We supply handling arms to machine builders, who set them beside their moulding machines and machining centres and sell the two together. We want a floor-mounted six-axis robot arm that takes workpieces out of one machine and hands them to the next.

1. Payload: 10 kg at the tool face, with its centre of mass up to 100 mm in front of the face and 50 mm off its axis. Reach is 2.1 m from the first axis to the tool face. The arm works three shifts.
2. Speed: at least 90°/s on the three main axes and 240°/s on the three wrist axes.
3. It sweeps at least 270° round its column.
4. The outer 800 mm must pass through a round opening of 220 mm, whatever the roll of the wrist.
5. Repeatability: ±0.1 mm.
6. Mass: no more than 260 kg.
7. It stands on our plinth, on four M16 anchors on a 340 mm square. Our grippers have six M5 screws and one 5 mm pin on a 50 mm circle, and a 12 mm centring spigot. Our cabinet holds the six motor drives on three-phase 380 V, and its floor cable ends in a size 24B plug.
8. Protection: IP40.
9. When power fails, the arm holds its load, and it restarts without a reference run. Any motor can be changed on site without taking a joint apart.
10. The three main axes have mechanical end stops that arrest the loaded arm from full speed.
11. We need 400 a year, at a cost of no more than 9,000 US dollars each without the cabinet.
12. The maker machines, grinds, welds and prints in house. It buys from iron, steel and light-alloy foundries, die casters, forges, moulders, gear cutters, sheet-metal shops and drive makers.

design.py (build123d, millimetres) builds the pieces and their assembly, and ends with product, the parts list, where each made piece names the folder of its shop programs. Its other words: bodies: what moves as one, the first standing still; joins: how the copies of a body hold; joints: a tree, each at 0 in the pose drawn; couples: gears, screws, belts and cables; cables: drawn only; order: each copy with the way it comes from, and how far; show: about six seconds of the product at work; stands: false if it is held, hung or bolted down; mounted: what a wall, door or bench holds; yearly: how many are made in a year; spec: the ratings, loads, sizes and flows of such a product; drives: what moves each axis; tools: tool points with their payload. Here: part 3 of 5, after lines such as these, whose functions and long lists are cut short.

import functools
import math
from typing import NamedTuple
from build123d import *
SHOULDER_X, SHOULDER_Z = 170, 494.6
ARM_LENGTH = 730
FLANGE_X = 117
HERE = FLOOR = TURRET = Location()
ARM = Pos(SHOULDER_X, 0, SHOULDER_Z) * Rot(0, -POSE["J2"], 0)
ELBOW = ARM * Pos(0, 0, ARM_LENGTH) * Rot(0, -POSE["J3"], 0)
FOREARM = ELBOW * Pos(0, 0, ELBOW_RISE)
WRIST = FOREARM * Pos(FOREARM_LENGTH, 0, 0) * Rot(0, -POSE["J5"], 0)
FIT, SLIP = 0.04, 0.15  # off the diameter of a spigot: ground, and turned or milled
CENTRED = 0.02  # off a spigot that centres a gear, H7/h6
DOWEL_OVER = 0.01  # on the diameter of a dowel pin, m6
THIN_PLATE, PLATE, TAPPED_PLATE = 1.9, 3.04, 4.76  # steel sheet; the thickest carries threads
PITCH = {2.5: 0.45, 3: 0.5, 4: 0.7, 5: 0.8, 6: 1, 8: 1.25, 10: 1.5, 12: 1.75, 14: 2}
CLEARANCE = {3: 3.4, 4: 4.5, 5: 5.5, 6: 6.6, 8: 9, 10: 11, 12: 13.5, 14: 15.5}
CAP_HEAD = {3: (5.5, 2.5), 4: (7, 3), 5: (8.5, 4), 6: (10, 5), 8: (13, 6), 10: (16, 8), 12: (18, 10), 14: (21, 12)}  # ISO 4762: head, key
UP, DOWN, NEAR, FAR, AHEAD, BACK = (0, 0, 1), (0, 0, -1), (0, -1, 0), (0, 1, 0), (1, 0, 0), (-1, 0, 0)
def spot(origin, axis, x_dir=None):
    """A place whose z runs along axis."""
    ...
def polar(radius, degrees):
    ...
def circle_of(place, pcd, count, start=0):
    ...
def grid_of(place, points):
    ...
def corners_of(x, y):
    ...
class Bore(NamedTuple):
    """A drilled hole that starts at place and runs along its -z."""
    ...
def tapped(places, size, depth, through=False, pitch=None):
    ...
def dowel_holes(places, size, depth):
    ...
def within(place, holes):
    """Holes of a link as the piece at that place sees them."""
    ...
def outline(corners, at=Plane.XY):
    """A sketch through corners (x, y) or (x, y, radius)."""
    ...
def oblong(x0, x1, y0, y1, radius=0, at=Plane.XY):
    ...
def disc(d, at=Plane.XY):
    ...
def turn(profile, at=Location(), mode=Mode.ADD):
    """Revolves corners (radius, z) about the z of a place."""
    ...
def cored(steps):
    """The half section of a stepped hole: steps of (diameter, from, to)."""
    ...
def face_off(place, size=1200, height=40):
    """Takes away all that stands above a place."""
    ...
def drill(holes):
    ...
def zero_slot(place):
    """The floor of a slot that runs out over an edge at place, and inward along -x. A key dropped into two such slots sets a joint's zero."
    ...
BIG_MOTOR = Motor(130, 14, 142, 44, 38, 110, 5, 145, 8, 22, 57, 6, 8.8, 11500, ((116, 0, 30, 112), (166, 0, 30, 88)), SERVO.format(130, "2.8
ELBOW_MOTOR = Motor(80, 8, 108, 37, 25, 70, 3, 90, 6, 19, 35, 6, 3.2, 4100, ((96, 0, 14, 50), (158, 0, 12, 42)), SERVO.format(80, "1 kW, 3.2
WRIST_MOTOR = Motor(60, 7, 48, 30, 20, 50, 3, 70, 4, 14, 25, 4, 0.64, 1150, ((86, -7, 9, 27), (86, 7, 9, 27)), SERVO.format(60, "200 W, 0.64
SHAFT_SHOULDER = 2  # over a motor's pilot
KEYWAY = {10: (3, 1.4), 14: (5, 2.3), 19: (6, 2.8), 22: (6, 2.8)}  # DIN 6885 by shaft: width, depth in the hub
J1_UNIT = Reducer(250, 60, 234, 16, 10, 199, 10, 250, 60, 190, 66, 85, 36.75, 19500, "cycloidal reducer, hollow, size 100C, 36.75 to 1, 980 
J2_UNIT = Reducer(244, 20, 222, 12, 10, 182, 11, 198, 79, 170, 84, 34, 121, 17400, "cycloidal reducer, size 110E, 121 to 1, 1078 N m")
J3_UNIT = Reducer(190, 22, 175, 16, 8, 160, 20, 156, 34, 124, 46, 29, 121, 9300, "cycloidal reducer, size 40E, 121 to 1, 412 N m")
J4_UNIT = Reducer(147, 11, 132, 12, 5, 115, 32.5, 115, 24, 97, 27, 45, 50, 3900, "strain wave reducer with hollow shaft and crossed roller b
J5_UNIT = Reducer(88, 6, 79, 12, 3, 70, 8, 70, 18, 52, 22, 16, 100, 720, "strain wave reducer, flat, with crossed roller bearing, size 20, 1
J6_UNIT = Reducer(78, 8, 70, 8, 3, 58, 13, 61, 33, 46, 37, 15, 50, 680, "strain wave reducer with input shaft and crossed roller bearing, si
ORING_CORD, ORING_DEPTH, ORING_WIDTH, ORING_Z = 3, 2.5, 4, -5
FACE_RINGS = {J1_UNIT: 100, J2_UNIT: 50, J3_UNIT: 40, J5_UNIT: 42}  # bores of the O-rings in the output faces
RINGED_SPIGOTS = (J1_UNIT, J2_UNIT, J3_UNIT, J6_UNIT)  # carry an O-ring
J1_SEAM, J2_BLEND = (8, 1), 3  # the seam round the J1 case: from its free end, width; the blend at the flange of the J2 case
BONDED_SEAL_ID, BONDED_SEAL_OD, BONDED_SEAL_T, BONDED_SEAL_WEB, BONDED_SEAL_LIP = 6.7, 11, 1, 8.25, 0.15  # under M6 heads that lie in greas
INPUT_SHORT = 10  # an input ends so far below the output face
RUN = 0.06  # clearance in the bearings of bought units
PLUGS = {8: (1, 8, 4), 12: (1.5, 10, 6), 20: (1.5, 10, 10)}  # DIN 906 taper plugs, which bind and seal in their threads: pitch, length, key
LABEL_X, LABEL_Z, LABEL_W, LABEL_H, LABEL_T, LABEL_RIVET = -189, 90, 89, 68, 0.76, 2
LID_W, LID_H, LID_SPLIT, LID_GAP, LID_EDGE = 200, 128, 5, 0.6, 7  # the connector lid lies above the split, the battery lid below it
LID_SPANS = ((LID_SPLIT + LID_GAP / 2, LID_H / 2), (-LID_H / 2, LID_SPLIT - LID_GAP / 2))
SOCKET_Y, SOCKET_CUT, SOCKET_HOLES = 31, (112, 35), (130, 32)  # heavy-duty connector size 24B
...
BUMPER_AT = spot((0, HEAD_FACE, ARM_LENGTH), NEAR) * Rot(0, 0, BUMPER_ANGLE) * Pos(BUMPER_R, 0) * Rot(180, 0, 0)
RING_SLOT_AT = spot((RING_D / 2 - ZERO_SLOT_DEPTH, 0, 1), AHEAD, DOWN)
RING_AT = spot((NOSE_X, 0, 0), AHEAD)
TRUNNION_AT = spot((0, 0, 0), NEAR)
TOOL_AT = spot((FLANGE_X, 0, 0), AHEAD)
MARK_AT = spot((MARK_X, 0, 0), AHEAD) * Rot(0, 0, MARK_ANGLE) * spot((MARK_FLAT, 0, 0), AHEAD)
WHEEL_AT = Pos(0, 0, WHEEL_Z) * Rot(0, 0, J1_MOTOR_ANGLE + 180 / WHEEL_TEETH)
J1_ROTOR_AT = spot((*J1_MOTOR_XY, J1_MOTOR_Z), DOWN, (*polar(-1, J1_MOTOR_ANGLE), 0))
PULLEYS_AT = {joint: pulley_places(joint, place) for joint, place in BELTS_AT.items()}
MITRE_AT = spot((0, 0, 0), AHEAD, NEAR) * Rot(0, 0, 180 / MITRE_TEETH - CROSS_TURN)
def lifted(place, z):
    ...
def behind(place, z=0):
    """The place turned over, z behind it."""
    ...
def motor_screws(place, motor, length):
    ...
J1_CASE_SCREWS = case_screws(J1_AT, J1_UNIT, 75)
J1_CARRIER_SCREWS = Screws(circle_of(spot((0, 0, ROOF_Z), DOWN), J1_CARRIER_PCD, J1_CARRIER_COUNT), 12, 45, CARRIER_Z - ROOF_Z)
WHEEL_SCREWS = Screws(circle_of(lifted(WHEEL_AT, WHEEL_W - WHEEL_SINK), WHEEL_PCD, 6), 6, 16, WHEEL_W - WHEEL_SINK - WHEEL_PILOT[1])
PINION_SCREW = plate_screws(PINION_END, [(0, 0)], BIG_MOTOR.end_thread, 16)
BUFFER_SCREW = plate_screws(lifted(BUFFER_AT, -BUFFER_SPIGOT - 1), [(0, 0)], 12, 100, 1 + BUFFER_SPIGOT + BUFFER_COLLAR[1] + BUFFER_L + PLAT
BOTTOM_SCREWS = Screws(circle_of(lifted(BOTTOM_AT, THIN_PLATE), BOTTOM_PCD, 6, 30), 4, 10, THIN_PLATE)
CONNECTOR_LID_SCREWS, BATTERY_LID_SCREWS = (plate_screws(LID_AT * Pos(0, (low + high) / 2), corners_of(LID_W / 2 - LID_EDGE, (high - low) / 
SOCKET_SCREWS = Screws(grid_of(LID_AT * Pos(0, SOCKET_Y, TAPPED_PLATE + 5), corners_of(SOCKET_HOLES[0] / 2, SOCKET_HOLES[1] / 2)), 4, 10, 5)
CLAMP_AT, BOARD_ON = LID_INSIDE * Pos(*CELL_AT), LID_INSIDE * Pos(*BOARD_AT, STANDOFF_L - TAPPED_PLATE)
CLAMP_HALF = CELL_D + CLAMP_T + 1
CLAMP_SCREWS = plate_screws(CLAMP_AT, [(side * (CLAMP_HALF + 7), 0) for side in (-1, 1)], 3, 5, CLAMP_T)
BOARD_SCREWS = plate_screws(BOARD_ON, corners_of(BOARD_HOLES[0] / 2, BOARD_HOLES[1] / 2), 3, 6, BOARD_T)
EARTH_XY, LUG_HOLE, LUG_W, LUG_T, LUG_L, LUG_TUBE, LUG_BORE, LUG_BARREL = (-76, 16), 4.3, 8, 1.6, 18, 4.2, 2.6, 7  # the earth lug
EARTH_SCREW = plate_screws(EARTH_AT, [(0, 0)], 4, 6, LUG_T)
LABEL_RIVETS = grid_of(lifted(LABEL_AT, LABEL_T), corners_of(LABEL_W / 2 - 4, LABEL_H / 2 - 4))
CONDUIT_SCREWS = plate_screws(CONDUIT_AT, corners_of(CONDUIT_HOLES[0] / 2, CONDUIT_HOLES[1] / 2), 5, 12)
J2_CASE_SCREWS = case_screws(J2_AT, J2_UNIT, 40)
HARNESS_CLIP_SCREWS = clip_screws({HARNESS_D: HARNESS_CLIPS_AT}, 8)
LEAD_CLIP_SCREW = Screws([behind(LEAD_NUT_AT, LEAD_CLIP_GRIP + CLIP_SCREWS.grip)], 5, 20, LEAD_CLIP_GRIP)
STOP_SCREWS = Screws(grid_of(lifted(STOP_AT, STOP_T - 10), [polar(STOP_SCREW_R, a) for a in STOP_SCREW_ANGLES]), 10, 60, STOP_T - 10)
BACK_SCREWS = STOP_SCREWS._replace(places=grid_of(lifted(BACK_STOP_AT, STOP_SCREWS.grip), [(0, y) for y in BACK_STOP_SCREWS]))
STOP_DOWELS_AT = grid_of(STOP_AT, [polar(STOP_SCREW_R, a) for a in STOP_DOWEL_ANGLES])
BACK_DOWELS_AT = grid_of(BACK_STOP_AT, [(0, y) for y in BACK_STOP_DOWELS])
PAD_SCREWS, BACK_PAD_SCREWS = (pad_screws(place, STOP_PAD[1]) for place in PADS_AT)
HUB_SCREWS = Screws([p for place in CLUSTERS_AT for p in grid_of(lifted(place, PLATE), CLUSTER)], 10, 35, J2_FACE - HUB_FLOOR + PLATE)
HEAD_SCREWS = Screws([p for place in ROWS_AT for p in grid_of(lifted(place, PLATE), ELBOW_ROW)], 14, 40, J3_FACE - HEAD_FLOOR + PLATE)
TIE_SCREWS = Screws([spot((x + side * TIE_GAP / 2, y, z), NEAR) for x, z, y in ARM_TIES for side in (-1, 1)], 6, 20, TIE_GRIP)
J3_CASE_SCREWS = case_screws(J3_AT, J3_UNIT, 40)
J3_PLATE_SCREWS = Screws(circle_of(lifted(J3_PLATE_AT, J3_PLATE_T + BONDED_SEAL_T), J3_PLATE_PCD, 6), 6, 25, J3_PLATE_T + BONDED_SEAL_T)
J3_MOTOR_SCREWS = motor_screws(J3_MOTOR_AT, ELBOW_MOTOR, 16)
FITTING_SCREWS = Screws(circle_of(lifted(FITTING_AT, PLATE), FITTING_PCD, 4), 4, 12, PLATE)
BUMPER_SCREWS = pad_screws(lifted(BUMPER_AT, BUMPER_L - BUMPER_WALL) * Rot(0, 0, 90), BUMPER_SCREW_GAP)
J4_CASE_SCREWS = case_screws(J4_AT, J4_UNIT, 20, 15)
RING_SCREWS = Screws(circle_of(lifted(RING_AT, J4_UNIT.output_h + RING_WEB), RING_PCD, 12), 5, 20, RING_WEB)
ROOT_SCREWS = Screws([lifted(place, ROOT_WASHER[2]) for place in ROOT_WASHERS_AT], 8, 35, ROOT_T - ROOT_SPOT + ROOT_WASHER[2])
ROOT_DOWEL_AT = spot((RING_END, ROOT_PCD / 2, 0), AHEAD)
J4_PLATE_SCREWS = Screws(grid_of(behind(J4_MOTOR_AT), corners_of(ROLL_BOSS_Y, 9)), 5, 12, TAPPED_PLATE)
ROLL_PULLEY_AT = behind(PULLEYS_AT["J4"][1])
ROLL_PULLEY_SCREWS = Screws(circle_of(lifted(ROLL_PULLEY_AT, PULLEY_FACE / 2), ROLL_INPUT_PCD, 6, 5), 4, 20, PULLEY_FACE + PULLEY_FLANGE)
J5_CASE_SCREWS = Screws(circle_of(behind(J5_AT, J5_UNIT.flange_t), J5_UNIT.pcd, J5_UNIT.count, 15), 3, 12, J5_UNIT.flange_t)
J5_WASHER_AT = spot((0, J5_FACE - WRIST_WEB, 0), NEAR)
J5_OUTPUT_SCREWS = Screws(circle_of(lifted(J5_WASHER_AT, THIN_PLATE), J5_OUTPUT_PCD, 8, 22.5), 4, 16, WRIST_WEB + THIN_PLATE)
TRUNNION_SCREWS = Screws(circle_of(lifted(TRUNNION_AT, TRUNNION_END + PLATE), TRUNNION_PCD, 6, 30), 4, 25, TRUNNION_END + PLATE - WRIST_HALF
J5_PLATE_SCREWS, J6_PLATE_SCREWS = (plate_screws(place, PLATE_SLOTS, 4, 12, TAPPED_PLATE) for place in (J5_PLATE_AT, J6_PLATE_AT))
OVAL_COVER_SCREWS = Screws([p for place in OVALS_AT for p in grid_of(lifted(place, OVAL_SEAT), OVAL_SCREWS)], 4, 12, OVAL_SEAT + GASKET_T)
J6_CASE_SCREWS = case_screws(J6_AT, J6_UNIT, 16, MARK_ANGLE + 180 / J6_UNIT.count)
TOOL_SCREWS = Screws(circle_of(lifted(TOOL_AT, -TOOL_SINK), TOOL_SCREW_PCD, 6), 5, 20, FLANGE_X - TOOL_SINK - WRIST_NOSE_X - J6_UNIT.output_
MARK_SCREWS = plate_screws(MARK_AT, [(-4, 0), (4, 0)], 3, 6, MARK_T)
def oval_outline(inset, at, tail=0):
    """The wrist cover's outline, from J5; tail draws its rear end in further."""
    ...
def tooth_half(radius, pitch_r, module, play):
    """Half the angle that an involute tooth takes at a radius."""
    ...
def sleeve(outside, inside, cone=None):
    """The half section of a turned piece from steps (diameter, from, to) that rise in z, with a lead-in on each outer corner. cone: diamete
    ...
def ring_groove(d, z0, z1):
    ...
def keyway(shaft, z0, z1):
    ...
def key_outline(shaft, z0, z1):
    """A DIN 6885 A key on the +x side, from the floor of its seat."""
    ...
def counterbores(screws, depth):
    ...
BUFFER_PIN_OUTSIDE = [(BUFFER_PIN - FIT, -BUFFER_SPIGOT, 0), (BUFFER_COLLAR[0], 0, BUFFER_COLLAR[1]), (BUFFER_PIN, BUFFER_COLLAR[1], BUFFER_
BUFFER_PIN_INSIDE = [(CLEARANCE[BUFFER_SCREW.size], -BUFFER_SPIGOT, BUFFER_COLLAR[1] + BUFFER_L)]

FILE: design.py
def make_buffer_pin():
    with BuildPart() as pin:
        turn(sleeve(BUFFER_PIN_OUTSIDE, BUFFER_PIN_INSIDE))
    return pin.part


def tube(outside, inside, length):
    with BuildPart() as piece:
        Cylinder(outside / 2, length, align=(Align.CENTER, Align.CENTER, Align.MIN))
        Cylinder(inside / 2, length, align=(Align.CENTER, Align.CENTER, Align.MIN), mode=Mode.SUBTRACT)
    return piece.part


def make_base_buffer():
    return tube(BUFFER_D, BUFFER_BORE, BUFFER_L)


def stop_outline():
    """An arc under the reducer; its end is the seat of the pad."""
    inner, outer = STOP_R
    ends = [tuple((STOP_ENDS[0] * Pos(side * (outer - inner) / 2, 0)).position)[:2] for side in (-1, 1)]
    with BuildSketch() as sketch:
        with BuildLine():
            ThreePointArc(polar(outer, STOP_FROM), polar(outer, -90), ends[1])
            Line(*ends)
            ThreePointArc(ends[0], polar(inner, -90), polar(inner, STOP_FROM))
            Line(polar(inner, STOP_FROM), polar(outer, STOP_FROM))
        make_face()
        fillet(sketch.vertices().sort_by(Axis.X)[:2], 6)
    return sketch.sketch


def block_holes(place, screws, dowels, pad):
    return within(place, [*screws.clear(), *counterbores(screws, STOP_T - screws.grip), *dowel_holes(map(behind, dowels), STOP_DOWEL, STOP_DOWEL_L / 2 + 1), *pad.tapped()])


def stop_block_holes():
    return block_holes(STOP_AT, STOP_SCREWS, STOP_DOWELS_AT, PAD_SCREWS)


def make_stop_block():
    with BuildPart() as block:
        extrude(stop_outline(), STOP_T)
        drill(stop_block_holes())
    return block.part


def back_stop_outline():
    half = (STOP_R[1] - STOP_R[0]) / 2
    return outline([(-half, 0), (half, 0), (half, BACK_STOP_L, 6), (-half, BACK_STOP_L, 6)])


def back_stop_holes():
    return block_holes(BACK_STOP_AT, BACK_SCREWS, BACK_DOWELS_AT, BACK_PAD_SCREWS)


def make_back_stop_block():
    with BuildPart() as block:
        extrude(back_stop_outline(), STOP_T)
        drill(back_stop_holes())
    return block.part


def pad_holes(screws, thick):
    """For shoulder screws that seat so far under the pad's face."""
    return [hole for p in screws.places for hole in (Bore(lifted(p, thick), PAD_HOLE, thick), Bore(lifted(p, thick), PAD_SINK_D, thick - PAD_SEAT - PAD_SQUEEZE, through=False))]


def stop_pad_holes():
    return within(PADS_AT[0], pad_holes(PAD_SCREWS, PAD_BAR[1]))


def make_stop_pad():
    return plate(panel(PAD_BAR[0], STOP_PAD[0], 0), PAD_BAR[1], stop_pad_holes())


def elbow_pad_holes():
    return within(BUMPER_AT, pad_holes(BUMPER_SCREWS, BUMPER_WALL))


def make_elbow_pad():
    """A saddle: one leg for each end of J3's range, and the screws where neither boss strikes."""
    with BuildPart() as pad:
        extrude(panel(BUMPER_H, BUMPER_W, 0), BUMPER_L)
        extrude(panel(BUMPER_H, BUMPER_W - 2 * BUMPER_WALL, 0), BUMPER_L - BUMPER_WALL, mode=Mode.SUBTRACT)
        drill(elbow_pad_holes())
    return pad.part


J3_SEAL_Z = J3_HUB_T - J3_SEAL[2] - 0.5
MOTOR_FLANGE_OUTSIDE = [(J3_UNIT.spigot - CENTRED, 0, J3_PLATE_T), (J3_HUB_D, J3_PLATE_T, J3_HUB_T)]
MOTOR_FLANGE_INSIDE = [(ELBOW_MOTOR.pilot, 0, ELBOW_MOTOR.pilot_h + 0.3), (J3_SEAL[0] + 9, ELBOW_MOTOR.pilot_h + 0.3, J3_SEAL_Z), (J3_SEAL[1], J3_SEAL_Z, J3_HUB_T)]
MOTOR_FLANGE_GROOVE = (J3_UNIT.spigot - 2 * ORING_DEPTH, (J3_PLATE_T - ORING_WIDTH) / 2, (J3_PLATE_T + ORING_WIDTH) / 2)


def motor_flange_holes():
    return within(J3_PLATE_AT, J3_PLATE_SCREWS.clear(BONDED_SEAL_T) + J3_MOTOR_SCREWS.tapped())


def make_motor_flange():
    with BuildPart() as flange:
        turn(sleeve(MOTOR_FLANGE_OUTSIDE, MOTOR_FLANGE_INSIDE))
        ring_groove(*MOTOR_FLANGE_GROOVE)
        drill(motor_flange_holes())
    return flange.part


RING_L, RING_FLOOR = RING_END - NOSE_X, J4_UNIT.output_h + RING_WEB
RING_OUTSIDE = [(RING_D, 1, RING_L)]
RING_INSIDE = [(RING_SKIRT[0][0], 1, RING_SKIRT[0][1]), (RING_SKIRT[1][0], RING_SKIRT[0][1], RING_SKIRT[1][1] + 1), (J4_UNIT.output, RING_SKIRT[1][1] + 1, J4_UNIT.output_h),
               (ROLL_TUBE, J4_UNIT.output_h, RING_FLOOR), (RING_RECESS, RING_FLOOR, RING_L - RING_SPIGOT[1] - 1), (RING_SPIGOT[0], RING_L - RING_SPIGOT[1] - 1, RING_L)]


def roll_ring_holes():
    return within(RING_AT, RING_SCREWS.clear() + ROOT_SCREWS.tapped() + dowel_holes([ROOT_DOWEL_AT], ROOT_DOWEL, ROOT_DOWEL_L / 2))


def make_roll_ring():
    with BuildPart() as ring:
        turn(sleeve(RING_OUTSIDE, RING_INSIDE))
        extrude(zero_slot(RING_SLOT_AT), 6, mode=Mode.SUBTRACT)
        drill(roll_ring_holes())
    return ring.part


ROLL_TUBE_OUTSIDE = [(ROLL_TUBE - 0.4, ROLL_TUBE_END - NOSE_X, J4_UNIT.output_h), (ROLL_TUBE + PRESS, J4_UNIT.output_h, RING_FLOOR), (ROLL_TUBE_COLLAR[0], RING_FLOOR, RING_FLOOR + ROLL_TUBE_COLLAR[1])]
ROLL_TUBE_INSIDE = [(ROLL_TUBE_BORE, ROLL_TUBE_END - NOSE_X, RING_FLOOR + ROLL_TUBE_COLLAR[1])]


def make_roll_tube():
    with BuildPart() as tube:
        turn(sleeve(ROLL_TUBE_OUTSIDE, ROLL_TUBE_INSIDE))
    return tube.part


CROSS_BEARINGS_Z = (TRUNNION_NOSE, TRUNNION_END - CROSS_BEARING[2])
TRUNNION_OUTSIDE = [(WRIST_CAVITY - FIT, TRUNNION_NOSE, WRIST_HALF), (TRUNNION_COLLAR, WRIST_HALF, -J5_BEARING_Y), (J5_BEARING[0], -J5_BEARING_Y, TRUNNION_END)]
CROSS_SEAL_Z = CROSS_BEARINGS_Z[1] - 2.5  # the seal shares its bore with the inner bearing, which floats; the retainer locates the outer one
TRUNNION_GROOVE = (WRIST_CAVITY - 2 * ORING_DEPTH, TRUNNION_NOSE + 2, TRUNNION_NOSE + 2 + ORING_WIDTH)
TRUNNION_INSIDE = [(CROSS_BEARING[1], TRUNNION_NOSE, CROSS_SEAL_Z), (TRUNNION_BORE, CROSS_SEAL_Z, CROSS_BEARINGS_Z[1]), (CROSS_BEARING[1], CROSS_BEARINGS_Z[1], TRUNNION_END)]


def trunnion_holes():
    return within(TRUNNION_AT, TRUNNION_SCREWS.clear(PLATE))


def make_trunnion():
    with BuildPart() as trunnion:
        turn(sleeve(TRUNNION_OUTSIDE, TRUNNION_INSIDE))
        ring_groove(*TRUNNION_GROOVE)
        drill(trunnion_holes())
    return trunnion.part


SPACER_SPAN = (TRUNNION_NOSE + CROSS_BEARING[2], CROSS_BEARINGS_Z[1])  # takes the end screw's pull past the balls, and is the seal's track
SPACER_OUTSIDE, SPACER_INSIDE, SPACER_CONE = [(CROSS_SEAL[0], *SPACER_SPAN)], [(CROSS_BEARING[0] + FIT, *SPACER_SPAN)], (CROSS_SEAL[0], SPACER_SPAN[0])


def make_bearing_spacer():
    with BuildPart() as spacer:
        turn(sleeve(SPACER_OUTSIDE, SPACER_INSIDE, SPACER_CONE))
    return spacer.part

SHAFT_END = BAY_SEAT + BELT_PLANE + PULLEY_FACE / 2 - 0.5  # from the wrist's middle
CROSS_KEY = (SHAFT_END - 17.5, SHAFT_END - 1.5)
CROSS_OUTSIDE = [(MITRE_BORE - 0.02, MITRE_FRONT + 1, MITRE_BACK), (CROSS_COLLAR, MITRE_BACK, TRUNNION_NOSE), (CROSS_BEARING[0], TRUNNION_NOSE, TRUNNION_END - 0.3), (J5_SHAFT - 0.02, TRUNNION_END - 0.3, SHAFT_END)]
CAP_SCREW, CAP_SCREW_L, END_THREAD_L = 4, 10, 10
FLAT_SPAN = (SET_SCREW_Z - 3.5, SET_SCREW_Z + 3.5)


def shaft_flat(z):
    extrude(oblong(SHAFT_FLAT, MITRE_BORE, -MITRE_BORE, MITRE_BORE, at=Plane.XY.offset(z + FLAT_SPAN[0])), FLAT_SPAN[1] - FLAT_SPAN[0], mode=Mode.SUBTRACT)


def make_cross_shaft():
    with BuildPart() as shaft:
        turn(sleeve(CROSS_OUTSIDE, [(0, CROSS_OUTSIDE[0][1], SHAFT_END)]))
        shaft_flat(0)
        extrude(key_outline(J5_SHAFT, *CROSS_KEY), J5_SHAFT, mode=Mode.SUBTRACT)
        drill(tapped([Pos(0, 0, SHAFT_END)], CAP_SCREW, END_THREAD_L))
    return shaft.part


TOOL_BACK = WRIST_NOSE_X + J6_UNIT.output_h - FLANGE_X
TOOL_OUTSIDE = [(TOOL_D, -TOOL_T, 0)]
TOOL_INSIDE = [(J6_UNIT.output, -TOOL_T, TOOL_BACK), (TOOL_PILOT, TOOL_BACK, 0)]


def tool_flange_holes():
    return [*within(TOOL_AT, TOOL_SCREWS.clear() + counterbores(TOOL_SCREWS, TOOL_SINK) + MARK_SCREWS.tapped()),
            *tapped(circle_of(HERE, TOOL_PCD, TOOL_COUNT), TOOL_THREAD, 8), *dowel_holes([Pos(0, TOOL_PCD / 2)], TOOL_DOWEL, 7)]


def make_tool_flange():
    with BuildPart() as flange:
        turn(sleeve(TOOL_OUTSIDE, TOOL_INSIDE))
        face_off(TOOL_AT.inverse() * MARK_AT, 60, 5)
        drill(tool_flange_holes())
    return flange.part


# ================================================================ pulleys: the belt runs round z = 0
def pulley_steps(teeth, shaft, hub, reach):
    """Outside and inside of a pulley whose hub ends reach behind the belt."""
    d, face = 2 * (pitch_radius(teeth) - BELT_LAND), PULLEY_FACE / 2
    return [(hub, -reach, -face - PULLEY_FLANGE), (d + 2 * PULLEY_RIM, -face - PULLEY_FLANGE, -face), (d, -face, face)], [(shaft, -reach, face)]


def groove_tip(teeth):
    """The round at the +y side of the groove on +x: its centre, and where it meets the groove's arc and the rim."""
    rim, r = pitch_radius(teeth) - BELT_LAND, GROOVE_W / 2
    middle, out, apart = Vector(rim - GROOVE_DEPTH + r, 0), rim - GROOVE_TIP_R, r + GROOVE_TIP_R
    x = (out**2 - apart**2 + middle.X**2) / (2 * middle.X)
    centre = Vector(x, math.sqrt(out**2 - x**2))
    return centre, middle + (centre - middle) * r / apart, centre * rim / out


def groove_outline(teeth):
    floor, (_, flank, tip) = pitch_radius(teeth) - BELT_LAND - GROOVE_DEPTH, groove_tip(teeth)
    with BuildSketch() as groove:
        with BuildLine():
            RadiusArc((floor, 0), flank, GROOVE_W / 2)
            RadiusArc(flank, tip, -GROOVE_TIP_R)
            Polyline(tip, tip + (1, 0), (tip.X + 1, 0))
            mirror(about=Plane.XZ)
        make_face()
    with BuildSketch(Plane.XY.offset(-PULLEY_FACE / 2)) as grooves:
        with PolarLocations(0, teeth):
            add(groove.sketch)
    return grooves.sketch


MOTOR_HUB = (WRIST_MOTOR.shaft, 22, BELT_PLANE - WRIST_MOTOR.pilot_h - SHAFT_SHOULDER)
ROLL_HUB = PULLEY_FACE / 2 + PULLEY_FLANGE
PULLEYS = {"wrist motor": (BELTS["J5"][0], *MOTOR_HUB), "roll motor": (BELTS["J4"][0], *MOTOR_HUB), "bend": (BELTS["J5"][1], J5_SHAFT, 18, 10),
           "cross": (BELTS["J6"][1], J5_SHAFT, CROSS_COLLAR, BAY_SEAT + BELT_PLANE - TRUNNION_END)}  # teeth, bore, hub diameter, reach
ROLL_PULLEY_OUTSIDE = pulley_steps(BELTS["J4"][1], ROLL_BORE, ROLL_INPUT_D + 5, ROLL_HUB + 3)[0]
ROLL_PULLEY_INSIDE = [(ROLL_INPUT_D, -ROLL_HUB - 3, -ROLL_HUB), (ROLL_BORE, -ROLL_HUB, PULLEY_FACE / 2)]


def keyed_pulley(teeth, shaft, hub, reach):
    with BuildPart() as pulley:
        turn(sleeve(*pulley_steps(teeth, shaft, hub, reach)))
        extrude(groove_outline(teeth), PULLEY_FACE, mode=Mode.SUBTRACT)
        keyway(shaft, -reach, PULLEY_FACE / 2)
    return pulley.part


def make_wrist_motor_pulley():
    return keyed_pulley(*PULLEYS["wrist motor"])


def make_roll_motor_pulley():
    return keyed_pulley(*PULLEYS["roll motor"])


def make_bend_pulley():
    return keyed_pulley(*PULLEYS["bend"])


def make_cross_pulley():
    return keyed_pulley(*PULLEYS["cross"])


def roll_pulley_holes():
    return within(ROLL_PULLEY_AT, ROLL_PULLEY_SCREWS.clear())


def make_roll_pulley():
    with BuildPart() as pulley:
        turn(sleeve(ROLL_PULLEY_OUTSIDE, ROLL_PULLEY_INSIDE))
        extrude(groove_outline(BELTS["J4"][1]), PULLEY_FACE, mode=Mode.SUBTRACT)
        drill(roll_pulley_holes())
    return pulley.part


# ================================================================ sheet pieces
def plate(shape, thickness, holes=(), windows=()):
    with BuildPart() as piece:
        extrude(shape, thickness)
        for window in windows:
            extrude(window, thickness, mode=Mode.SUBTRACT)
        if holes:
            drill(holes)
    return piece.part


def centre_hole(d, thickness=PLATE):
    return [Bore(Pos(0, 0, thickness), d, thickness)]


def panel(width, height, radius, y=0):
    return oblong(-width / 2, width / 2, y - height / 2, y + height / 2, radius)


def round_about(points, edge):
    """The outline that keeps an edge's distance round points."""
    with BuildSketch() as sketch:
        add(outline(points))
        offset(amount=edge, kind=Kind.ARC)
    return sketch.sketch


def slots(points, size, angle):
    with BuildSketch() as sketch:
        with Locations(*points):
            SlotCenterToCenter(SLOT_TRAVEL, CLEARANCE[size], rotation=angle)
    return [sketch.sketch]


STANDOFFS_AT = grid_of(LID_INSIDE * Pos(*BOARD_AT, -TAPPED_PLATE), corners_of(BOARD_HOLES[0] / 2, BOARD_HOLES[1] / 2))
STANDOFF_D = 4.2


def connector_lid_holes():
    return within(LID_AT, [*CONNECTOR_LID_SCREWS.clear(), *SOCKET_SCREWS.tapped(TAPPED_PLATE), *EARTH_SCREW.tapped(TAPPED_PLATE)])


def make_connector_lid():
    return plate(oblong(-LID_W / 2, LID_W / 2, *LID_SPANS[0], 4), TAPPED_PLATE, connector_lid_holes(), [panel(*SOCKET_CUT, 3, SOCKET_Y)])


def battery_lid_holes():
    return within(LID_AT, [*BATTERY_LID_SCREWS.clear(), *CLAMP_SCREWS.tapped(TAPPED_PLATE), *[Bore(lifted(p, TAPPED_PLATE), STANDOFF_D, TAPPED_PLATE, reamed=True) for p in STANDOFFS_AT]])


def make_battery_lid():
    return plate(oblong(-LID_W / 2, LID_W / 2, *LID_SPANS[1], 4), TAPPED_PLATE, battery_lid_holes())


def make_rating_plate():
    return plate(panel(LABEL_W, LABEL_H, 3), LABEL_T, within(LABEL_AT, [Bore(p, LABEL_RIVET + 0.3, LABEL_T) for p in LABEL_RIVETS]))


def make_conduit_plate():
    return plate(panel(*CONDUIT_PLATE, 5), PLATE, within(CONDUIT_AT, CONDUIT_SCREWS.clear()) + centre_hole(FITTING_THREAD + 0.4))


def make_conduit_flange():
    return plate(disc(FITTING_PLATE_D), PLATE, within(FITTING_AT, FITTING_SCREWS.clear()) + centre_hole(FITTING_THREAD + 0.4))


def make_shoulder_washer():
    return plate(round_about(CLUSTER, CLUSTER_EDGE), PLATE, [Bore(Pos(*point, PLATE), CLEARANCE[HUB_SCREWS.size], PLATE) for point in CLUSTER])


def make_elbow_washer():
    return plate(round_about(ELBOW_ROW, ROW_EDGE), PLATE, [Bore(Pos(*point, PLATE), CLEARANCE[HEAD_SCREWS.size], PLATE) for point in ELBOW_ROW])


def make_pinion_washer():
    return plate(disc(PINION_WASHER), PLATE, centre_hole(CLEARANCE[PINION_SCREW.size]))


def make_buffer_washer():
    return plate(disc(BUFFER_WASHER), PLATE, centre_hole(CLEARANCE[BUFFER_SCREW.size]))


def make_wrist_washer():
    return plate(disc(J5_WASHER[0]), THIN_PLATE, within(J5_WASHER_AT, J5_OUTPUT_SCREWS.clear(0, THIN_PLATE)) + centre_hole(J5_WASHER[1], THIN_PLATE))


def make_bottom_plate():
    return plate(disc(BOTTOM_D), THIN_PLATE, within(BOTTOM_AT, BOTTOM_SCREWS.clear()))


def harness_bar_holes():
    top = Pos(0, 0, TAPPED_PLATE)
    return tapped(grid_of(top, [(-TIE_GAP / 2, 0), (TIE_GAP / 2, 0)]), TIE_SCREWS.size, TAPPED_PLATE, True) + tapped([top * Pos(P_CLIPS[HARNESS_D][0], 0)], HARNESS_CLIP_SCREWS.size, TAPPED_PLATE, True)


def make_harness_bar():
    return plate(panel(*HARNESS_BAR, 6.5), TAPPED_PLATE, harness_bar_holes())


def nut_plate_holes():
    return tapped([Pos(0, 0, TAPPED_PLATE)], LEAD_CLIP_SCREW.size, TAPPED_PLATE, True)


def make_nut_plate():
    return plate(oblong(*NUT_PLATE, 2), TAPPED_PLATE, nut_plate_holes())


def make_pulley_cap():
    return plate(disc(CAP_D), CAP_T, centre_hole(CLEARANCE[CAP_SCREW], CAP_T))


def make_bearing_retainer():
    return plate(disc(TRUNNION_COLLAR), PLATE, within(lifted(TRUNNION_AT, TRUNNION_END), TRUNNION_SCREWS.clear(0, PLATE)) + centre_hole(TRUNNION_BORE))


def make_zero_mark():
    edge = -MARK_SIZE[1] / 2
    return plate(panel(*MARK_SIZE, 2), MARK_T, within(MARK_AT, MARK_SCREWS.clear()), [outline([(-MARK_LINE, edge), (MARK_LINE, edge), (0, edge + 2 * MARK_LINE)])])


def motor_plate_holes():
    """For the 60 mm motors."""
    return [*tapped(circle_of(Pos(0, 0, TAPPED_PLATE), WRIST_MOTOR.pcd, 4, 45), WRIST_MOTOR.screw, TAPPED_PLATE, True), *centre_hole(WRIST_MOTOR.pilot + 0.3, TAPPED_PLATE)]


def make_roll_motor_plate():
    return plate(panel(2 * ROLL_PLATE_HALF, 2 * ROLL_PLATE_HIGH, 10), TAPPED_PLATE, motor_plate_holes(), slots(corners_of(ROLL_BOSS_Y, 9), J4_PLATE_SCREWS.size, 90))


def make_wrist_motor_plate():
    half, (x0, x1, ear) = WRIST_MOTOR.frame / 2, PLATE_EARS
    side = [(-half, half, 4), (x0, half, 2), (x0, ear, 4), (x1, ear, 4), (x1, half + 2), (half, half - 1)]
    return plate(outline([*side, *[(x, -y, *r) for x, y, *r in side[::-1]]]), TAPPED_PLATE, motor_plate_holes(), slots(PLATE_SLOTS, J5_PLATE_SCREWS.size, 0))


def make_wrist_gasket():
    thick = GASKET_T * 1.2  # before the cover squeezes it
    return plate(oval_outline(0.5, HERE), thick, [Bore(Pos(*point, thick), CLEARANCE[OVAL_COVER_SCREWS.size], thick) for point in OVAL_SCREWS], [oval_outline(13, HERE)])


CLAMP_RISE, CLAMP_BEND = CELL_D - 0.04, 1.5
TONGUE_W, TONGUE_Y, TONGUE_Z = 8, CELL_L / 2 + 0.3, 5  # over the cells' ends


def make_cell_clamp():
    t, r, wall, tip = CLAMP_T, CLAMP_BEND, CLAMP_HALF, CLAMP_HALF + CLAMP_FOOT
    side = [(wall - t, CLAMP_RISE, r), (wall - t, 0, r + t), (tip, 0), (tip, t), (wall, t, r), (wall, CLAMP_RISE + t, r + t)]
    with BuildPart() as clamp:
        extrude(outline([*side, *[(-x, *rest) for x, *rest in side[::-1]]], Plane.XZ), CLAMP_W / 2, both=True)
        tongue = [(TONGUE_Y, CLAMP_RISE, r), (TONGUE_Y, TONGUE_Z), (TONGUE_Y + t, TONGUE_Z), (TONGUE_Y + t, CLAMP_RISE + t, r + t)]
        extrude(outline([*tongue, *[(-y, *rest) for y, *rest in tongue[::-1]]], Plane.YZ), TONGUE_W / 2, both=True)
        drill(within(CLAMP_AT, CLAMP_SCREWS.clear()))
    return clamp.part


def make_battery_board():
    return plate(panel(BOARD_W, BOARD_H, 0), BOARD_T, [h._replace(d=3.2) for h in within(BOARD_ON, BOARD_SCREWS.clear())])


# ================================================================ bought pieces
def hexagon(flats, z):
    with BuildSketch(Plane.XY.offset(z)) as sketch:
        RegularPolygon(flats / 2, 6, major_radius=False)
    return sketch.sketch


@functools.cache
def socket_screw(head, size, length, key):
    """head: its half section, from the shank out and up."""
    with BuildPart() as screw:
        turn([(0, -length), (size / 2 - 0.6 * PITCH[size], -length), (size / 2, 0.6 * PITCH[size] - length), (size / 2, 0), *head, (0, head[-1][1])])
        extrude(hexagon(key, head[-1][1]), -0.55 * max(head[-1][1], 0.6 * size), mode=Mode.SUBTRACT)
    return screw.part


def cap_screw(screws):
    (d, key), k = CAP_HEAD[screws.size], screws.size
    return socket_screw(((d / 2, 0), (d / 2, 0.9 * k), (d / 2 - 0.1 * k, k)), k, screws.length, key)


def button_screw():
    return socket_screw(((3.8, 0), (3.8, 0.4), (3.1, 1.3), (1.6, 2.2)), CAP_SCREW, CAP_SCREW_L, 2.5)


def taper_plug(size):
    pitch, length, key = PLUGS[size]
    with BuildPart() as plug:
        with Locations((0, 0, -length / 2)):  # the thread tapers 1:16
            Cone(size / 2 - length / 64, size / 2 + length / 64, length)
        chamfer(plug.edges().group_by(Axis.Z)[0] + plug.edges().group_by(Axis.Z)[-1], 0.6 * pitch)
        extrude(hexagon(key, 0), -length / 2, mode=Mode.SUBTRACT)
    return plug.part


def dowel(d, length):
    """ISO 8734, standing on its lead."""
    lead, r = {6: 1.2, 12: 2.5}[d], (d + DOWEL_OVER) / 2
    return turned([(0, 0), (r - lead * math.tan(math.radians(15)), 0), (r, lead), (r, length, 0.08 * d), (0, length)])


def pad_screw():
    (neck, run), (head, high) = PAD_SCREW_NECK, PAD_SCREW_HEAD
    with BuildPart() as screw:
        turn(cored([(PAD_SCREWS.size, -PAD_SCREW_L, -run), (neck, -run, 0), (PAD_SCREW_D, 0, PAD_SEAT), (head, PAD_SEAT, PAD_SEAT + high)]))
        chamfer(screw.edges().group_by(Axis.Z)[0] + screw.edges().group_by(Axis.Z)[-1], 0.4)
        extrude(hexagon(PAD_SCREW_KEY, PAD_SEAT + high), -high / 2, mode=Mode.SUBTRACT)
    return screw.part


def bonded_seal_lip():
    r, w, t, lip = BONDED_SEAL_ID / 2, BONDED_SEAL_WEB / 2 - 0.01, BONDED_SEAL_T, BONDED_SEAL_LIP
    side = [(r, 0.3 * t), (r + 0.25 * (w - r), -lip), (r + 0.5 * (w - r), -lip), (w, 0)]
    return turned([*side, *[(x, t - z) for x, z in side[::-1]]])


def clip_height(d):
    return d / 2 + P_CLIP_LINER + P_CLIP_T


def clip_band(d):
    t, high, screw = P_CLIP_T, clip_height(d), P_CLIPS[d][0]
    r, bend, upper, end = high - t / 2, P_CLIP_BEND + t / 2, 1.5 * t + P_CLIP_GAP, screw + P_CLIP_W / 2
    fall = math.degrees(math.asin((high - upper - bend) / (r + bend)))
    x = polar(r + bend, fall)[0]
    with BuildPart() as band:
        with BuildLine(Plane.XZ) as path:
            Line((end, t / 2), (0, t / 2))
            CenterArc((0, high), r, -90, -270 - fall)
            CenterArc((x, upper + bend), bend, 180 - fall, 90 + fall)
            Line((x, upper), (end, upper))
        sweep(oblong(-P_CLIP_W / 2, P_CLIP_W / 2, -t / 2, t / 2, at=spot((end, 0, t / 2), BACK)), path.line)
        drill([Bore(Pos(screw, 0, high), P_CLIP_HOLE, high)])
        fillet(band.edges().filter_by(Axis.Z).group_by(Axis.X)[-1], 0.4 * P_CLIP_W)
    return band.part


def clip_liner(d):
    t, (_, run, arc) = P_CLIP_T, P_CLIPS[d]
    with BuildPart() as liner:
        with BuildSketch(Plane.YZ) as channel:  # it grips the band's edges
            add(oblong(-P_CLIP_WIDE / 2, P_CLIP_WIDE / 2, -t, t + P_CLIP_LINER))
            add(panel(P_CLIP_W + 0.1, t + 0.1, 0, t / 2), mode=Mode.SUBTRACT)
            add(panel(P_CLIP_W - 4, 1.2, 0, -0.5), mode=Mode.SUBTRACT)
        extrude(channel.sketch, run)
        revolve(channel.sketch, Axis((0, 0, clip_height(d)), FAR), arc)
        split(bisect_by=Plane.XY)
    return liner.part


SET_SCREW = (4, 8)


def set_screw():
    size, length = SET_SCREW
    with BuildPart() as screw:
        turn([(0, -length), (size / 2 - 0.45, -length), (size / 2, 0.45 - length), (size / 2, 0), (0, 0)])
        extrude(hexagon(2, 0), -2.3, mode=Mode.SUBTRACT)
    return screw.part


def turned(profile):
    with BuildPart() as piece:
        turn(profile)
    return piece.part


def drive_pin():
    return turned([(0, -5), (0.7, -5), (LABEL_RIVET / 2, -4.4), (LABEL_RIVET / 2, 0), (1.75, 0), (1.3, 0.8), (0, 1.2)])


def o_ring(bore, cord=ORING_CORD):
    return Torus((bore + cord) / 2, cord / 2)


def bearing_ring(size, outer):
    """The inner ring is drawn with its row of balls, which runs in the outer ring's groove."""
    d, od, width = size
    play, land = RUN * outer, od / 2 - 0.2 * (od - d) + RUN / 2 * outer
    race = [(land, 0), (land, 0.3 * width - play), (land + 1.5, 0.3 * width - play), (land + 1.5, 0.7 * width + play), (land, 0.7 * width + play), (land, width)]
    seat = (od if outer else d) / 2
    return turned([*race, (seat, width), (seat, 0)])


def small_bearing_ring(outer):
    d, od, width = CROSS_BEARING
    if not outer:
        return tube(15.8, d, width)
    return turned([(10.1, 0), (od / 2, 0), (od / 2, width), (10.1, width), (10.1, width - 0.3), (7.95, width - 0.3), (7.95, 0.3), (10.1, 0.3)])


def shaft_seal(size):
    """The air side lies on z = 0."""
    d, od, w = size
    r, h = d / 2, (od - d) / 2
    ring = [(0.93, 0), (1, 0.1), (1, 0.9), (0.93, 1), (0.76, 1), (0.72, 0.95), (0.72, 0.28)]
    lip = [(0.3, 0.28), (0.25, 0.42), (0.4, 0.62), (0.36, 0.88), (0.23, 0.95), (0, 0.72), (0.205, 0.28), (0.22, 0)]
    return turned([*[(r + a * h, b * w) for a, b in ring], *[(r + a * w, b * w) for a, b in lip]])


def timing_belt(joint):
    r1, r2, slope, run = belt_runs(joint)
    centres, wrap = belt_centres(joint), r2 * (math.pi + 2 * slope)

    def point(s, out):
        """s along the pitch line from the top of the motor's pulley, and out from it."""
        top = math.pi / 2 + slope
        x, r, angle, along = (0, r1, top, s) if s < run else (centres, r2, top - (s - run) / r2, 0) if s < run + wrap else \
            (centres, r2, -top, s - run - wrap) if s < 2 * run + wrap else (0, r1, -top - (s - 2 * run - wrap) / r1, 0)
        return x + (r + out) * math.cos(angle) + along * math.sin(angle), (r + out) * math.sin(angle) - along * math.cos(angle)

    tooth = [(side * u, -BELT_LAND - depth) for side in (-1, 1) for u, depth in BELT_TOOTH[::side]]
    marks = [point(s, BELT_BACK) for s in (0, run, run + wrap / 2, run + wrap, 2 * run + wrap)]
    with BuildPart() as belt:
        with BuildSketch():
            with BuildLine():
                Line(*marks[:2])
                ThreePointArc(*marks[1:4])
                Line(*marks[3:])
                ThreePointArc(marks[4], (-r1 - BELT_BACK, 0), marks[0])
            make_face()
            Polygon(*[point((k + 0.5) * BELT_PITCH + u, out) for k in range(BELTS[joint][2]) for u, out in tooth][::-1], align=None, mode=Mode.SUBTRACT)
        extrude(amount=BELT_W / 2, both=True)
    return belt.part


SET_SCREW_AT = spot((SHAFT_FLAT + SET_SCREW[1], 0, SET_SCREW_Z), AHEAD)
MITRE_THREAD = tapped([spot((MITRE_HUB / 2, 0, SET_SCREW_Z), AHEAD)], SET_SCREW[0], (MITRE_HUB - MITRE_BORE) / 2 + 1, True)


@functools.cache
def mitre_gear():
    """The apex of its pitch cone is the origin."""
    r, slant = MITRE_MODULE * MITRE_TEETH / 2, math.sqrt(0.5)
    small, root = 1 - MITRE_FACE * slant / r, -1.25 * MITRE_MODULE
    heel = lambda h, scale=1: (scale * (r + h * slant), scale * (r - h * slant))
    flank = [(h, (r / slant + h) * tooth_half(r / slant + h, r / slant, MITRE_MODULE, BACKLASH)) for h in (root - 0.5, -1.2, -0.6, 0, 0.75, MITRE_MODULE)]
    section = [Vector(heel(h)[0], side * half, heel(h)[1]) for side in (-1, 1) for h, half in flank[::-side]]
    tooth = Solid.make_loft([Wire.make_polygon([p * scale for p in section]) for scale in (1, small)], True)
    with BuildPart() as gear:
        turn([(MITRE_BORE / 2, MITRE_FRONT + 1), (8.4, MITRE_FRONT + 1), heel(root, small + 0.01), heel(root), (MITRE_HUB / 2, heel(root)[1] + 1), (MITRE_HUB / 2, MITRE_BACK), (MITRE_BORE / 2, MITRE_BACK)])
        with PolarLocations(0, MITRE_TEETH):
            add(tooth)
        drill(MITRE_THREAD)
    return gear.part


PARALLEL_KEY_B = 3  # width
PARALLEL_KEY_H = 3  # height
PARALLEL_KEY_L = 16  # length over the round ends
PARALLEL_KEY_CHAMFER = 0.2  # chamfer of the long edges
KEY_AT = spot((J5_SHAFT / 2 - 1.8, 0, sum(CROSS_KEY) / 2), AHEAD, UP)


def make_parallel_key_key():
    with BuildPart() as key:
        with BuildSketch():
            SlotOverall(PARALLEL_KEY_L, PARALLEL_KEY_B)
        extrude(amount=PARALLEL_KEY_H)
        chamfer(key.faces().sort_by(Axis.Z)[0].edges() + key.faces().sort_by(Axis.Z)[-1].edges(), PARALLEL_KEY_CHAMFER)
    return key.part


def motor_outline(motor, z):
    """The square case, with a channel for the screw at each corner and two shallow grooves in each side."""
    half, channel = motor.frame / 2, CAP_HEAD[motor.screw][0] + 0.09 * motor.frame
    with BuildSketch(Plane.XY.offset(z)) as sketch:
        Rectangle(motor.frame, motor.frame)
        with PolarLocations(motor.pcd / 2 + half / 2, 4, 45):
            SlotCenterToCenter(half, channel, mode=Mode.SUBTRACT)
        with PolarLocations(half, 4):
            with GridLocations(0, 0.36 * motor.frame, 1, 2):
                Rectangle(0.04 * motor.frame, 0.07 * motor.frame, mode=Mode.SUBTRACT)
    return sketch.sketch


def motor_plugs(motor, z0, z1):
    for back, y, d, high in motor.plugs:
        if z0 < -back < z1:
            place = spot((0.3 * motor.frame, y, -back), AHEAD)
            extrude(disc(d, place), high - 0.3 * motor.frame)
            if high > 0.8 * motor.frame:  # on a terminal box
                extrude(oblong(-23, 23, -23, 23, 3, place), high - 0.3 * motor.frame - 20)


def rotor_steps(motor, gap=0.0, play=0.0):
    journal, core = motor.shaft + 4 + play, 0.5 * motor.frame + 2 * gap
    return [(journal, -motor.stator - motor.brake - 8 - gap, 8 - motor.stator - gap), (core, 8 - motor.stator - gap, gap - 12), (journal, gap - 12, motor.pilot_h + SHAFT_SHOULDER)]


@functools.cache
def motor_stator(motor):
    with BuildPart() as stator:
        extrude(motor_outline(motor, -motor.stator), motor.stator - motor.flange)
        extrude(panel(motor.frame, motor.frame, 0.06 * motor.frame), -motor.flange)
        extrude(disc(motor.pilot - FIT), motor.pilot_h)
        motor_plugs(motor, -motor.stator, 0)
        turn(cored(rotor_steps(motor, 0.4, RUN)), mode=Mode.SUBTRACT)
        drill(motor_screws(HERE, motor, 0).clear())
    return stator.part


@functools.cache
def motor_brake(motor):
    with BuildPart() as brake:
        extrude(motor_outline(motor, -motor.stator), -motor.brake)
        motor_plugs(motor, -motor.stator - motor.brake, -motor.stator)
        turn(cored(rotor_steps(motor, 0.4, RUN)), mode=Mode.SUBTRACT)
    return brake.part


@functools.cache
def motor_encoder(motor):
    front, r = -motor.stator - motor.brake, 0.38 * motor.frame
    with BuildPart() as encoder:
        turn([(0, front), (r, front), (r, front - motor.tail, 0.05 * motor.frame), (0, front - motor.tail)])
        motor_plugs(motor, front - motor.tail, front)
        turn(cored(rotor_steps(motor, 0.4, RUN)), mode=Mode.SUBTRACT)
    return encoder.part


def keyed_end(shaft, z0, z1):
    """A shaft's end as it is sold, with its key."""
    low, high = sorted((z0, z1))
    turn(cored([(shaft - 0.02, low, high)]))
    extrude(key_outline(shaft, low + 1.5, high - 1.5), KEYWAY[shaft][0])


def rotor_thread(motor):
    return tapped([Pos(0, 0, motor.shaft_l)], motor.end_thread, 2.5 * motor.end_thread)


@functools.cache
def motor_rotor(motor):
    with BuildPart() as rotor:
        turn(cored(rotor_steps(motor)))
        keyed_end(motor.shaft, motor.pilot_h + SHAFT_SHOULDER, motor.shaft_l)
        drill(rotor_thread(motor))
    return rotor.part

def output_steps(unit, play=0.0):
    """The output, with the race of its main bearing."""
    back, race = 4 - unit.spigot_l, unit.output + min(unit.body - unit.output - 8, 12) + play
    top = unit.body_h - 4
    return [(unit.output - FIT + play, back - play, top - 8 - play), (race, top - 8 - play, top + play), (unit.output - FIT + play, top + play, unit.output_h)]


def reducer_case(unit, screws):
    low = -unit.flange_t * unit.sunk
    steps = [(unit.spigot - FIT, -unit.spigot_l, low), (unit.flange_d, low, low + unit.flange_t), (unit.body - FIT, low + unit.flange_t, unit.body_h)]
    with BuildPart() as case:
        turn(sleeve([step for step in steps if step[2] > step[1]], [(max(unit.core, ROLL_INPUT_D * (unit is J4_UNIT)), -unit.spigot_l, unit.body_h)]))
        turn(cored(output_steps(unit, RUN)), mode=Mode.SUBTRACT)
        if unit in RINGED_SPIGOTS:
            turn([(unit.spigot / 2 - dr, ORING_Z + dz) for dr, dz in ((ORING_DEPTH, -2), (0, -2), (0, ORING_WIDTH - 2), (ORING_DEPTH, ORING_WIDTH - 2))], mode=Mode.SUBTRACT)
        if unit is J1_UNIT:
            ring_groove(unit.body - 2 * J1_SEAM[1], unit.body_h - sum(J1_SEAM), unit.body_h - J1_SEAM[0])
        if unit is J2_UNIT:
            fillet(case.edges().filter_by(GeomType.CIRCLE).filter_by_position(Axis.Z, unit.flange_t, unit.flange_t).sort_by(SortBy.RADIUS)[-2], J2_BLEND)
        if unit is J4_UNIT:  # its two grease ports
            for mouth in circle_of(HERE, 2 * J4_PORT_R, 2):
                inward = lifted(mouth, unit.flange_t / 2) * spot((0, 0, 0), (mouth.position.X, 0, 0))
                drill([Bore(behind(mouth), J4_PORT_D, (unit.flange_t + J4_PORT_D) / 2), Bore(inward, J4_PORT_D - 1, J4_PORT_R - unit.output / 2 + 2)])
        if unit is J6_UNIT:  # the fixed zero mark
            rib, length = Rot(0, 0, MARK_ANGLE) * Pos(unit.body / 2, 0, unit.flange_t), unit.body_h - unit.flange_t - 1
            extrude(oblong(-1, 2, -4, 4, at=rib), length)
            extrude(outline([(2, -MARK_LINE / 2), (2, MARK_LINE / 2), (2 - MARK_LINE / 2, 0)], rib), length, mode=Mode.SUBTRACT)
        drill(screws.clear())
    return case.part


def reducer_output(unit, threads):
    with BuildPart() as output:
        turn(cored(output_steps(unit)))
        closed = unit in (J5_UNIT, J6_UNIT)
        turn(cored([(unit.core, -unit.spigot_l, unit.output_h - 9 * closed)]), mode=Mode.SUBTRACT)
        if unit in FACE_RINGS:
            r = FACE_RINGS[unit] / 2 - 0.5
            turn([(r + dr, unit.output_h - dz) for dr, dz in ((0, 0), (ORING_WIDTH, 0), (ORING_WIDTH, ORING_DEPTH), (0, ORING_DEPTH))], mode=Mode.SUBTRACT)
        drill(threads)
    return output.part


def seen_from(place, screws):
    return screws._replace(places=[place.inverse() * p for p in screws.places])


J1_INPUT_AT = behind(WHEEL_AT, WHEEL_Z - J1_SEAT)
J4_INPUT_AT = PULLEYS_AT["J4"][1] * Pos(0, 0, NOSE_X - ROLL_MOTOR_X - BELT_PLANE)
J5_INPUT_AT = behind(PULLEYS_AT["J5"][1], BELT_PLANE)
J6_INPUT_AT = lifted(MITRE_AT, WRIST_NOSE_X)
CASE_SCREWS = {J1_UNIT: seen_from(J1_AT, J1_CASE_SCREWS), J2_UNIT: seen_from(J2_AT, J2_CASE_SCREWS), J3_UNIT: seen_from(J3_AT, J3_CASE_SCREWS),
               J4_UNIT: seen_from(J4_AT, J4_CASE_SCREWS), J5_UNIT: seen_from(J5_AT, J5_CASE_SCREWS), J6_UNIT: seen_from(J6_AT, J6_CASE_SCREWS)}
OUTPUTS_AT = {J1_UNIT: J1_AT, J2_UNIT: spot((0, J2_SEAT, 0), NEAR), J3_UNIT: spot((0, J3_SEAT, ARM_LENGTH), NEAR), J4_UNIT: RING_AT, J5_UNIT: spot((0, BAY_SEAT, 0), NEAR), J6_UNIT: J6_AT}
OUTPUT_THREADS = {unit: within(OUTPUTS_AT[unit], screws.tapped()) for unit, screws in
                  ((J1_UNIT, J1_CARRIER_SCREWS), (J2_UNIT, HUB_SCREWS), (J3_UNIT, HEAD_SCREWS), (J4_UNIT, RING_SCREWS), (J5_UNIT, J5_OUTPUT_SCREWS), (J6_UNIT, TOOL_SCREWS))}
INPUT_THREADS = {J1_UNIT: within(J1_INPUT_AT, WHEEL_SCREWS.tapped()), J4_UNIT: within(J4_INPUT_AT, ROLL_PULLEY_SCREWS.tapped()),
                 J5_UNIT: tapped([behind(HERE, SHAFT_END - BAY_SEAT)], CAP_SCREW, END_THREAD_L)}


def case_of(unit):
    return reducer_case(unit, CASE_SCREWS[unit])


def output_of(unit):
    return reducer_output(unit, OUTPUT_THREADS[unit])


def input_of(unit):
    journal = (unit.core - RUN, -unit.spigot_l, unit.output_h - INPUT_SHORT)
    with BuildPart() as shaft:
        if unit is J1_UNIT:  # the sleeve that carries the centre gear
            face = J1_SEAT - WHEEL_Z - WHEEL_PILOT[1]
            turn(sleeve([(WHEEL_PILOT[0] - FIT, face, face + 14), (journal[0], face + 14, journal[2])], [(WHEEL_BORE, face, journal[2])]))
        elif unit is J4_UNIT:
            face = ROLL_MOTOR_X + BELT_PLANE + ROLL_HUB - NOSE_X
            turn(sleeve([(ROLL_INPUT_D - RUN, face, 3 - unit.spigot_l), (journal[0], 3 - unit.spigot_l, journal[2])], [(ROLL_BORE, face, journal[2])]))
        elif unit is J5_UNIT:
            shoulder = PULLEYS["bend"][3] - BELT_PLANE
            turn(cored([(journal[0], shoulder, journal[2])]))
            keyed_end(J5_SHAFT, BAY_SEAT - SHAFT_END, shoulder)
        elif unit is J6_UNIT:
            shoulder = MITRE_BACK - WRIST_NOSE_X
            turn(cored([(MITRE_BORE - 0.02, MITRE_FRONT + 1 - WRIST_NOSE_X, shoulder), (journal[0], shoulder, journal[2])]))
            shaft_flat(-WRIST_NOSE_X)
        else:  # the input gear, bored and keyed for the motor's shaft; it passes the shaft seal, and so comes out with the motor
            motor, seal, face = (BIG_MOTOR, J2_SEAL, J2_SEAT - CHEEK_FAR) if unit is J2_UNIT else (ELBOW_MOTOR, J3_SEAL, J3_SEAT - J3_PLATE_Y)
            start, step = face + motor.pilot_h + SHAFT_SHOULDER, -unit.spigot_l - 1
            turn(sleeve([(seal[0], start, step), (journal[0], step, journal[2])], [(motor.shaft, start, face + motor.shaft_l + 2), (CLEARANCE[motor.end_thread], face + motor.shaft_l + 2, journal[2])], (seal[0], start)))
            keyway(motor.shaft, start, face + motor.shaft_l + 2)
        if unit in INPUT_THREADS:
            drill(INPUT_THREADS[unit])
    return shaft.part


@functools.cache
def gland_body():
    with BuildPart() as gland:
        extrude(hexagon(FITTING_HEX, 0), 7)
        turn(cored([(FITTING_THREAD, -FITTING_TAIL, 0), (FITTING_THREAD + 1, 0, 12), (FITTING_D, 12, FITTING_L - 3), (FITTING_D - 5, FITTING_L - 3, FITTING_L)]))
        with BuildSketch(Plane.XY.offset(14)):
            with PolarLocations(FITTING_D / 2, 6, 30):
                Rectangle(4, 6)
        extrude(amount=FITTING_L - 19)
        turn(cored([(FITTING_BORE, -FITTING_TAIL, FITTING_L)]), mode=Mode.SUBTRACT)
    return gland.part


def gland_seal():
    return turned([(HARNESS_D / 2, 8), (FITTING_BORE / 2, 8), (FITTING_BORE / 2, 22), (HARNESS_D / 2, 22)])


def gland_nut():
    return plate(hexagon(FITTING_HEX, 0), FITTING_NUT, centre_hole(FITTING_THREAD, FITTING_NUT))


SOCKET_AT, SOCKET_DEPTH = LID_AT * Pos(0, SOCKET_Y, TAPPED_PLATE), 22


def base_socket():
    (w, h), flange = SOCKET_CUT, SOCKET_SCREWS.grip
    with BuildPart() as socket:
        extrude(panel(SOCKET_HOLES[0] + 10, h + 8, 4), flange)
        extrude(panel(w + 8, h + 8, 4), 29)
        extrude(panel(w - 4, h - 4, 3), -SOCKET_DEPTH)
        extrude(oblong(-w / 2, w / 2, -h / 2, h / 2, 2, Plane.XY.offset(29)), -12, mode=Mode.SUBTRACT)
        with BuildSketch(Plane.XY.offset(17)):
            for x, columns, rows, pitch, pin in SOCKET_MODULES:
                with Locations((x, 0)), GridLocations(pitch, 24 / rows, columns, rows):
                    Rectangle(pin, pin)
        extrude(amount=9)
        for side in (-1, 1):  # the two latches
            extrude(oblong(-46, 46, 12, 36, 4, spot((0, side * (h / 2 + 4), 0), NEAR)), -4 * side)
        drill(within(SOCKET_AT, SOCKET_SCREWS.clear()))
    return socket.part


def earth_terminal():
    end = LUG_L - LUG_W / 2
    mouth = spot((end - LUG_BARREL, 0, LUG_TUBE / 2), AHEAD)
    with BuildPart() as lug:
        extrude(disc(LUG_W), LUG_T)
        extrude(oblong(-0.1, LUG_W / 2 + 0.1, -LUG_W / 2, LUG_W / 2), LUG_T)
        loft([oblong(-LUG_W / 2, LUG_W / 2, 0, LUG_T, 0.2 * LUG_T, Plane.YZ.offset(LUG_W / 2)), oblong(-LUG_TUBE / 2, LUG_TUBE / 2, -LUG_TUBE / 2, LUG_TUBE / 2, LUG_TUBE / 2 - 0.02, mouth)])
        extrude(disc(LUG_TUBE, mouth), LUG_BARREL)
        drill([*centre_hole(LUG_HOLE, LUG_T), Bore(lifted(mouth, LUG_BARREL), LUG_BORE, LUG_BARREL), Bore(Pos(end - LUG_BARREL + 1.3, 0, LUG_TUBE), 1.6, LUG_TUBE / 2)])
    return lug.part


# ================================================================ what stands where
LINKS = {"base": FLOOR, "turret": TURRET, "arm": ARM, "elbow": ELBOW, "forearm": FOREARM, "wrist": WRIST, "flange": WRIST}
CARRIED = {"J1 input": "turret", "J1 rotor": "turret", "J2 rotor": "turret", "J3 rotor": "elbow", "J4 input": "elbow", "J4 rotor": "elbow",
           "J5 input": "forearm", "J5 rotor": "forearm", "J6 rotor": "forearm", "cross shaft": "wrist", "J6 input": "wrist"}  # what spins, and in which link
RED, BLACK, GLOSS, BLACKENED, ZINC, BRIGHT, AMBER = "#e3141c paint", "#1e1e20 paint", "black paint", "blackened steel", "zinc steel", "bright steel", "#c8681e plastic"
IRON, CAST_ALLOY, ALLOY, SHEET, C45 = "ductile iron", "aluminium A356", "aluminium 6061-T6", "mild steel S235", "steel C45"
PIECES, LAYOUT = {}, {}


def on(body, *places):
    return [(body, LINKS[CARRIED.get(body, body)] * place) for place in places or [HERE]]


def made(name, material, finish, where):
    PIECES[name], LAYOUT[name] = {"folder": name.lower().replace(" ", "_"), "material": material, "finish": finish}, where


def bought(name, title, where, **words):
    PIECES[name], LAYOUT[name] = {"bought": title, **words}, where


def screwed(name, body, *sets, **words):
    bought(name, f"ISO4762 M{sets[0].size}x{sets[0].length}", on(body, *[place for screws in sets for place in screws.places]), finish=ZINC, **words)


def xyz(vector):
    return [round(value, 4) for value in vector]


def threads(holes, male=False):
    return [{"male": male, "d": h.d, "pitch": h.pitch, "from": xyz(h.place.position), "to": xyz(lifted(h.place, -h.depth).position)} for h in holes]


def servo(kind, motor, cases, rotors):
    for part, share in (("stator", 0.6), ("brake", 0.15), ("encoder", 0.04)):
        bought(f"{kind} motor {part}", motor.name, cases, material="aluminium", finish=GLOSS, grams=round(share * motor.grams))
    bought(f"{kind} motor rotor", motor.name, rotors, material="steel", finish=BRIGHT, grams=round(0.21 * motor.grams), threads=threads(rotor_thread(motor)))


def reducer(joint, unit, case, output, shaft, finish=BRIGHT):
    bought(f"{joint} reducer case", unit.name, case, material="alloy steel", finish=finish, grams=round(0.42 * unit.grams))
    share = 0.03 if unit in (J2_UNIT, J3_UNIT) else 0.08  # a plain input gear weighs least
    bought(f"{joint} reducer output", unit.name, output, material="alloy steel", finish=finish, grams=round((0.58 - share) * unit.grams), threads=threads(OUTPUT_THREADS[unit]))
    bought(f"{joint} reducer input", unit.name, shaft, material="alloy steel", finish=BRIGHT, grams=round(share * unit.grams), threads=threads(INPUT_THREADS.get(unit, [])))


def spigot_ring(unit):
    return unit.spigot - 2 * ORING_DEPTH


def sealed(name, size, where, grams):
    bought(name, "rotary shaft seal {} x {} x {}, type A, nbr".format(*size), where, material="rubber", finish="black rubber", grams=grams)


def thin_bearing(name, number, size, outer, inner, grams):
    for ring, where in (("outer", outer), ("inner", inner)):
        bought(f"{name} {ring} ring", "ball bearing {}, {} x {} x {}".format(number, *size), where, material="bearing steel", finish=BRIGHT, grams=grams / 2)


def places(name):
    return [place for _, place in LAYOUT[name]]


ROTORS_AT = {"J1": J1_ROTOR_AT, "J2": spot((SHOULDER_X, CHEEK_FAR, SHOULDER_Z), NEAR), "J3": J3_PLATE_AT, **{joint: lifted(pair[0], -BELT_PLANE) for joint, pair in PULLEYS_AT.items()}}
